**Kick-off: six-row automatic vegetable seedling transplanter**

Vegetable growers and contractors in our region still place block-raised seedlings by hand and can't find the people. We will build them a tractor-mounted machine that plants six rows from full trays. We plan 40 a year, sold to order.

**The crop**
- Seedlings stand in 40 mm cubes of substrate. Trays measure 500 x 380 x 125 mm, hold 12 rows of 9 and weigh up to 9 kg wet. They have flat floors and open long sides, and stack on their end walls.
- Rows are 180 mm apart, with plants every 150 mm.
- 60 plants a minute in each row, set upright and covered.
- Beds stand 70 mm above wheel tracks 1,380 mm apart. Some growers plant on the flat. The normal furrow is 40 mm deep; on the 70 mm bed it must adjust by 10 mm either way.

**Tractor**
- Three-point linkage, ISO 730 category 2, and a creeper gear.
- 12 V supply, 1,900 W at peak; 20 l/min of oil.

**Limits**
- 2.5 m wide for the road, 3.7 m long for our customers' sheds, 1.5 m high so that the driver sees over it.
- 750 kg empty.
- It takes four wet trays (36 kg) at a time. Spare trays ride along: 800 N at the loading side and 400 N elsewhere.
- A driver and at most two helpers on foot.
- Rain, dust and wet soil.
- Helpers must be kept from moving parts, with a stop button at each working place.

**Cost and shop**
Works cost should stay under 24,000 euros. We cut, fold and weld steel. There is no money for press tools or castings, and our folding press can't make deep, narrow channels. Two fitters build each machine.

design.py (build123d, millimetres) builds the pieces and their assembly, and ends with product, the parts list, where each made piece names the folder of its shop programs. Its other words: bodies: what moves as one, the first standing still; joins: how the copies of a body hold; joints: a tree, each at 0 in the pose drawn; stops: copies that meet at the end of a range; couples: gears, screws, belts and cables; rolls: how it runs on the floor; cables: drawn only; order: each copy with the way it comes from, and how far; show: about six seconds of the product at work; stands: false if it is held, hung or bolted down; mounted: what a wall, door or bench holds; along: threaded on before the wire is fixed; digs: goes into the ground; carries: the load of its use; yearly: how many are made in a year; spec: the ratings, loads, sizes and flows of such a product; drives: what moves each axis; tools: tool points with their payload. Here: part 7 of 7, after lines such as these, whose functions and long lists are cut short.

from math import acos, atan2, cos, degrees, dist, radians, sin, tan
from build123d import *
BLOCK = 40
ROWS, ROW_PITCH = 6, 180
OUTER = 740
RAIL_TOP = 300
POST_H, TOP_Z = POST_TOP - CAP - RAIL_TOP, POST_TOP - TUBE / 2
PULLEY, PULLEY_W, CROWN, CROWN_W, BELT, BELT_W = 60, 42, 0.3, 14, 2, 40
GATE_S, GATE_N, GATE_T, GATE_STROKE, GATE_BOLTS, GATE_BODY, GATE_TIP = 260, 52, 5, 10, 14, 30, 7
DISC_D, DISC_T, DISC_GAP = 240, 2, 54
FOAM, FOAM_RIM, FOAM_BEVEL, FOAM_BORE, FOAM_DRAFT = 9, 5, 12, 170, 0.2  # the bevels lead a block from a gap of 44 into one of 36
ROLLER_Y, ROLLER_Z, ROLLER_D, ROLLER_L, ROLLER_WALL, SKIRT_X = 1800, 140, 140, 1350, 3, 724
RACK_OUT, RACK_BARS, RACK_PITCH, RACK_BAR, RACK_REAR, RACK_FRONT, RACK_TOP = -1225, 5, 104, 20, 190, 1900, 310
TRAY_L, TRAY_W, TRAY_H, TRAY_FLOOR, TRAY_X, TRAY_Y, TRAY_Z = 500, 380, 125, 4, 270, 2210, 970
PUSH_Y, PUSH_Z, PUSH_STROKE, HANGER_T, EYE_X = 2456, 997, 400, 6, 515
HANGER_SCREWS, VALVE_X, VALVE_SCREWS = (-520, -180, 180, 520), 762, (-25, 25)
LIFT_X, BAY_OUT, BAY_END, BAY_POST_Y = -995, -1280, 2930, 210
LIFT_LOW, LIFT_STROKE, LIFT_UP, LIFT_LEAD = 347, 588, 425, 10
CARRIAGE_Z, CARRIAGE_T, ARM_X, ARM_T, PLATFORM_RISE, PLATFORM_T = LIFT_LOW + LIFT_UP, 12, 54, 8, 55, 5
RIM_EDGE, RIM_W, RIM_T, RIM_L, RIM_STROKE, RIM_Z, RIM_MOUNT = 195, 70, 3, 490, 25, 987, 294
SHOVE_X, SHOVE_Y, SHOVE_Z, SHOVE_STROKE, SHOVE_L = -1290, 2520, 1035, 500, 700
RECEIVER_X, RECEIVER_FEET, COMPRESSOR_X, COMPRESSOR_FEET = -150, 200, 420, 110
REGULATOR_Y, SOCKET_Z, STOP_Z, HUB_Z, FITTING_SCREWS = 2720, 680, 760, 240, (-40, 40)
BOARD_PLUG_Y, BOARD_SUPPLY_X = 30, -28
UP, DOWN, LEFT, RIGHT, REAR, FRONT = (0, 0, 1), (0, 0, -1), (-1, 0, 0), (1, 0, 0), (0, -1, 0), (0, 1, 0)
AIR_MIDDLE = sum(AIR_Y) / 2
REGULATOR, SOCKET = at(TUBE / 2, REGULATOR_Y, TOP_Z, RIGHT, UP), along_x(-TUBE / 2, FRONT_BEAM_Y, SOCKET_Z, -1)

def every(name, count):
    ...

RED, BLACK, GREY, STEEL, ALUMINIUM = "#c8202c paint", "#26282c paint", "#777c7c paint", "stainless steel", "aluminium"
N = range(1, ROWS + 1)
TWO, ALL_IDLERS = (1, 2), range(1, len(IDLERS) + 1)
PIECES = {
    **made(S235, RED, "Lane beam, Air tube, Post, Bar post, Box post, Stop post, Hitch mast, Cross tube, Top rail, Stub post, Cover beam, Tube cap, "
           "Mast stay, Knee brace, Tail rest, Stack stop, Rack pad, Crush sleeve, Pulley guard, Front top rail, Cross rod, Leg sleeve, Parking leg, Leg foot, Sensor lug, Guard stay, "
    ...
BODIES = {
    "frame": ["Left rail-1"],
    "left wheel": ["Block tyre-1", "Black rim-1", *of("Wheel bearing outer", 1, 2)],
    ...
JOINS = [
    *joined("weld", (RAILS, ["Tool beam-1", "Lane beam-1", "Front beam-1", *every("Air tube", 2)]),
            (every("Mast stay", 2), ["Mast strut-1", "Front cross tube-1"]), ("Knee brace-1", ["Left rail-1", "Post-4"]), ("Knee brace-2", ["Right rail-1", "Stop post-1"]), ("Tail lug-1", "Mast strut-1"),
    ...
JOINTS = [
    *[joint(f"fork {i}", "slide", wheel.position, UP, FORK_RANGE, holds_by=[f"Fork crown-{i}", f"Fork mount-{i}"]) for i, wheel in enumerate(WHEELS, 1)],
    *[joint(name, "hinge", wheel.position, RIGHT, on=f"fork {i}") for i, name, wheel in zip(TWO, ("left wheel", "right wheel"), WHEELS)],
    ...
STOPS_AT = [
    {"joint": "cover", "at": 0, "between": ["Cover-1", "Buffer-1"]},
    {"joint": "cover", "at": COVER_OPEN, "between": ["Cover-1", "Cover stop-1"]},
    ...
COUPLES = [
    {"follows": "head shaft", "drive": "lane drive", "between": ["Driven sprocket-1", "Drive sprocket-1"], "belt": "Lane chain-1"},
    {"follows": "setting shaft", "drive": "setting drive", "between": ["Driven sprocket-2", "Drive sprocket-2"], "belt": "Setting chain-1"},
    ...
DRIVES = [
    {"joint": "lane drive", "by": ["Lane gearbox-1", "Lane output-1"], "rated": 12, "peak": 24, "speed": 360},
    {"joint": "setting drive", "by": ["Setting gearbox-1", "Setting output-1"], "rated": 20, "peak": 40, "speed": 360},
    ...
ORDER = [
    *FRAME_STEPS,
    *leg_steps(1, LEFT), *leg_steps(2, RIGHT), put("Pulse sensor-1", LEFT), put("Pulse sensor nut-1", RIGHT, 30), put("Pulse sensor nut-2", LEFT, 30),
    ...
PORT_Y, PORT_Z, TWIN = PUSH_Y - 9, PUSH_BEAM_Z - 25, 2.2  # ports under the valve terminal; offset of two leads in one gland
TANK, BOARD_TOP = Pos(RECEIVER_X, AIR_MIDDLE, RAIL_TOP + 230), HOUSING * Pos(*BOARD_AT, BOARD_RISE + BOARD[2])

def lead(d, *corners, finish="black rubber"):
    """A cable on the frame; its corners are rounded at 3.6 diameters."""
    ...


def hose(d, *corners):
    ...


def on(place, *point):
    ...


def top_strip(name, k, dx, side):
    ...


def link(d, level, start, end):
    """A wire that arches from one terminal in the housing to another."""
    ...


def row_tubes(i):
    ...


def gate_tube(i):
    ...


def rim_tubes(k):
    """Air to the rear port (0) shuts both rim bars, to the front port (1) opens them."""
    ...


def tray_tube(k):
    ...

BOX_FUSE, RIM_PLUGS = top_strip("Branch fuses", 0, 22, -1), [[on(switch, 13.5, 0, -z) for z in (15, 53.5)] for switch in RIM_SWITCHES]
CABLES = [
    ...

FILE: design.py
    link(4, 44, top_strip("Branch fuses", 0, 2, 1), on(BOARD_TOP, BOARD_SUPPLY_X, -BOARD_PLUG_Y, 0)),
    link(4, 4, top_strip("Controller", 0, -43, 1), top_strip("Lift driver", 0, 2, 1)),
    link(4, -12, top_strip("Controller", 0, 17, 1), top_strip("Motor driver", 0, -23, 1)),
    link(4, -22, top_strip("Motor driver", 0, 17, 1), top_strip("Motor driver", 1, -23, -1)),
    link(4, -16, top_strip("Motor driver", 1, -3, -1), top_strip("Servo driver", 0, -18, 1)),
    link(4, -6, top_strip("Servo driver", 0, 2, 1), BOX_FUSE),
    link(6, 30, top_strip("Controller", 0, 57, 1), on(BOARD_TOP, 0, -BOARD_PLUG_Y, 0)),
    # air from the compressor to the valves, and the pilot line that unloads it
    hose(6, on(TANK, 132, 0, -12), on(TANK, 380, 0, -12), on(TANK, 380, 0, -110), (COMPRESSOR_X - 150, AIR_MIDDLE, RAIL_TOP + 120)),
    lead(10, *[(COMPRESSOR_X - 100, AIR_MIDDLE, RAIL_TOP + z) for z in (215, 280)], on(TANK, 120, 0, 50), on(TANK, 120, 0, 0), finish=STEEL),
    hose(8, on(TANK, -120, 0, 0), on(TANK, -120, 0, 40), on(TANK, -120, 80, 40), on(REGULATOR, -250, -80, 40), on(REGULATOR, 0, -80, 40), on(REGULATOR, 0, -25, 40)),
    hose(8, on(REGULATOR, 0, 25, 40), on(REGULATOR, 0, 110, 40), on(REGULATOR, -45, 110, 130), (OUTER + 18, REGULATOR_Y - 110, TOP_Z - 45), (OUTER + 18, PORT_Y, TOP_Z - 45),
         (OUTER + 18, PORT_Y, PUSH_Z - 20), (VALVE_X + 22, PORT_Y, PORT_Z - 40), (VALVE_X + 22, PORT_Y, PORT_Z)),
    # air to the cylinders
    *[tube for i in range(ROWS) for tube in row_tubes(i)], *[gate_tube(i) for i in range(ROWS)], tray_tube(0), tray_tube(1),
    *rim_tubes(0), *rim_tubes(1),
]


# ---------------------------------------------------------------- the show

GROUND_SPEED, BELT_SPEED, BELT_R = 150, 130, PULLEY / 2 + BELT  # mm/s: one plant a second in each row, 150 apart
NIP_R = DISC_D / 2 - FOAM_BEVEL  # the discs pass the block back as fast as the machine goes on


def planting(start, end, moves):
    """The machine rolls on and plants while the trays are handled; the gates work once a second."""
    steps = []
    for half in range(round(2 * start) + 1, round(2 * end) + 1):
        t, share = half / 2, (half / 2 - start) / (end - start)
        running = {"roll": GROUND_SPEED * t, "lane drive": degrees(BELT_SPEED * t / BELT_R), "setting drive": -degrees(GROUND_SPEED * t / NIP_R), "levelling roller": -degrees(2 * GROUND_SPEED * t / ROLLER_D)}
        handling = {name: first + (last - first) * share for name, (first, last) in moves.items()}
        steps.append({"move": {**running, **{f"gate {i}": GATE_STROKE * (half % 2) for i in N}, **handling}, "seconds": 0.5, "steady": True})
    return steps


def stroke(name, numbers, first, last):
    return {f"{name} {i}": (first, last) for i in numbers}


# The lanes lie 4.5 blocks apart, so the outer two of a tray are fed together and the middle one after half a step.
SHOVED, FED, STEP = SHOVE_STROKE - 5, -TRAY_X - LIFT_X, BLOCK / 2
LIFTED, FEED_TURN, STEP_TURN = LIFT_STROKE - LIFT_UP - 17, degrees((FED - SHOVED) / BELT_R), degrees(STEP / BELT_R)
SHOW = [
    *planting(0, 1, {"tray pusher": (0, SHOVE_STROKE), "tray 2": (0, SHOVED), **stroke("row pusher", (4, 6), 0, PUSH_STROKE)}),
    *planting(1, 2, {"tray pusher": (SHOVE_STROKE, 0), "tray 2": (SHOVED, FED), "cross belt 1": (0, FEED_TURN), **stroke("row pusher", (4, 6), PUSH_STROKE, 0)}),
    *planting(2, 3, {"lift": (0, -LIFT_UP), **stroke("rim bar", TWO, 0, RIM_STROKE), **stroke("row pusher", (1, 3), 0, PUSH_STROKE)}),
    *planting(3, 4, {"infeed": (0, 360), **stroke("row pusher", (1, 3), PUSH_STROKE, 0)}),
    *planting(4, 4.5, {"tray 1": (0, STEP), "tray 2": (FED, FED + STEP), "cross belt 1": (FEED_TURN, FEED_TURN + STEP_TURN), "cross belt 2": (0, STEP_TURN)}),
    *planting(4.5, 5.5, {"lift": (-LIFT_UP, LIFTED), **stroke("row pusher", (2, 5), 0, PUSH_STROKE)}),
    *planting(5.5, 6, {**stroke("rim bar", TWO, RIM_STROKE, 0), **stroke("row pusher", (2, 5), PUSH_STROKE, 0)}),
]

product = {
    "name": "Six-row automatic transplanter for substrate-block seedlings",
    "yearly": 40,
    "pieces": PIECES, "bodies": BODIES, "joins": JOINS, "joints": JOINTS, "stops": STOPS_AT, "couples": COUPLES, "drives": DRIVES, "cables": CABLES, "order": ORDER, "show": SHOW,
    "tools": [{"on": "Platform-1", "at": [LIFT_X, TRAY_Y, CARRIAGE_Z + PLATFORM_RISE], "payload_kg": 36}],  # a stack of four wet trays
    "rolls": {"along": list(FRONT), "wheels": [["left wheel", "Block tyre-1"], ["right wheel", "Rib tyre-1"]]},
    "digs": [name for stem, count in (("Left shoe cheek", ROWS), ("Right shoe cheek", ROWS), ("Shoe sole", ROWS), ("Shoe nose", 2 * ROWS), ("Covering blade", 2 * ROWS)) for name in every(stem, count)],
    "carries": [{"on": every("Rack bar", RACK_BARS), "newtons": 800}, {"on": ["Deck sheet-1"], "newtons": 400}],  # spare trays
    "stands": False, "mounted": [*every("Hitch lug", 2), *every("Top lug", 2)],  # the tractor's links hold the pins in these lugs and let them swing
    "spec": {"volts": 12, "watts": 1900, "grams": 600000},
}
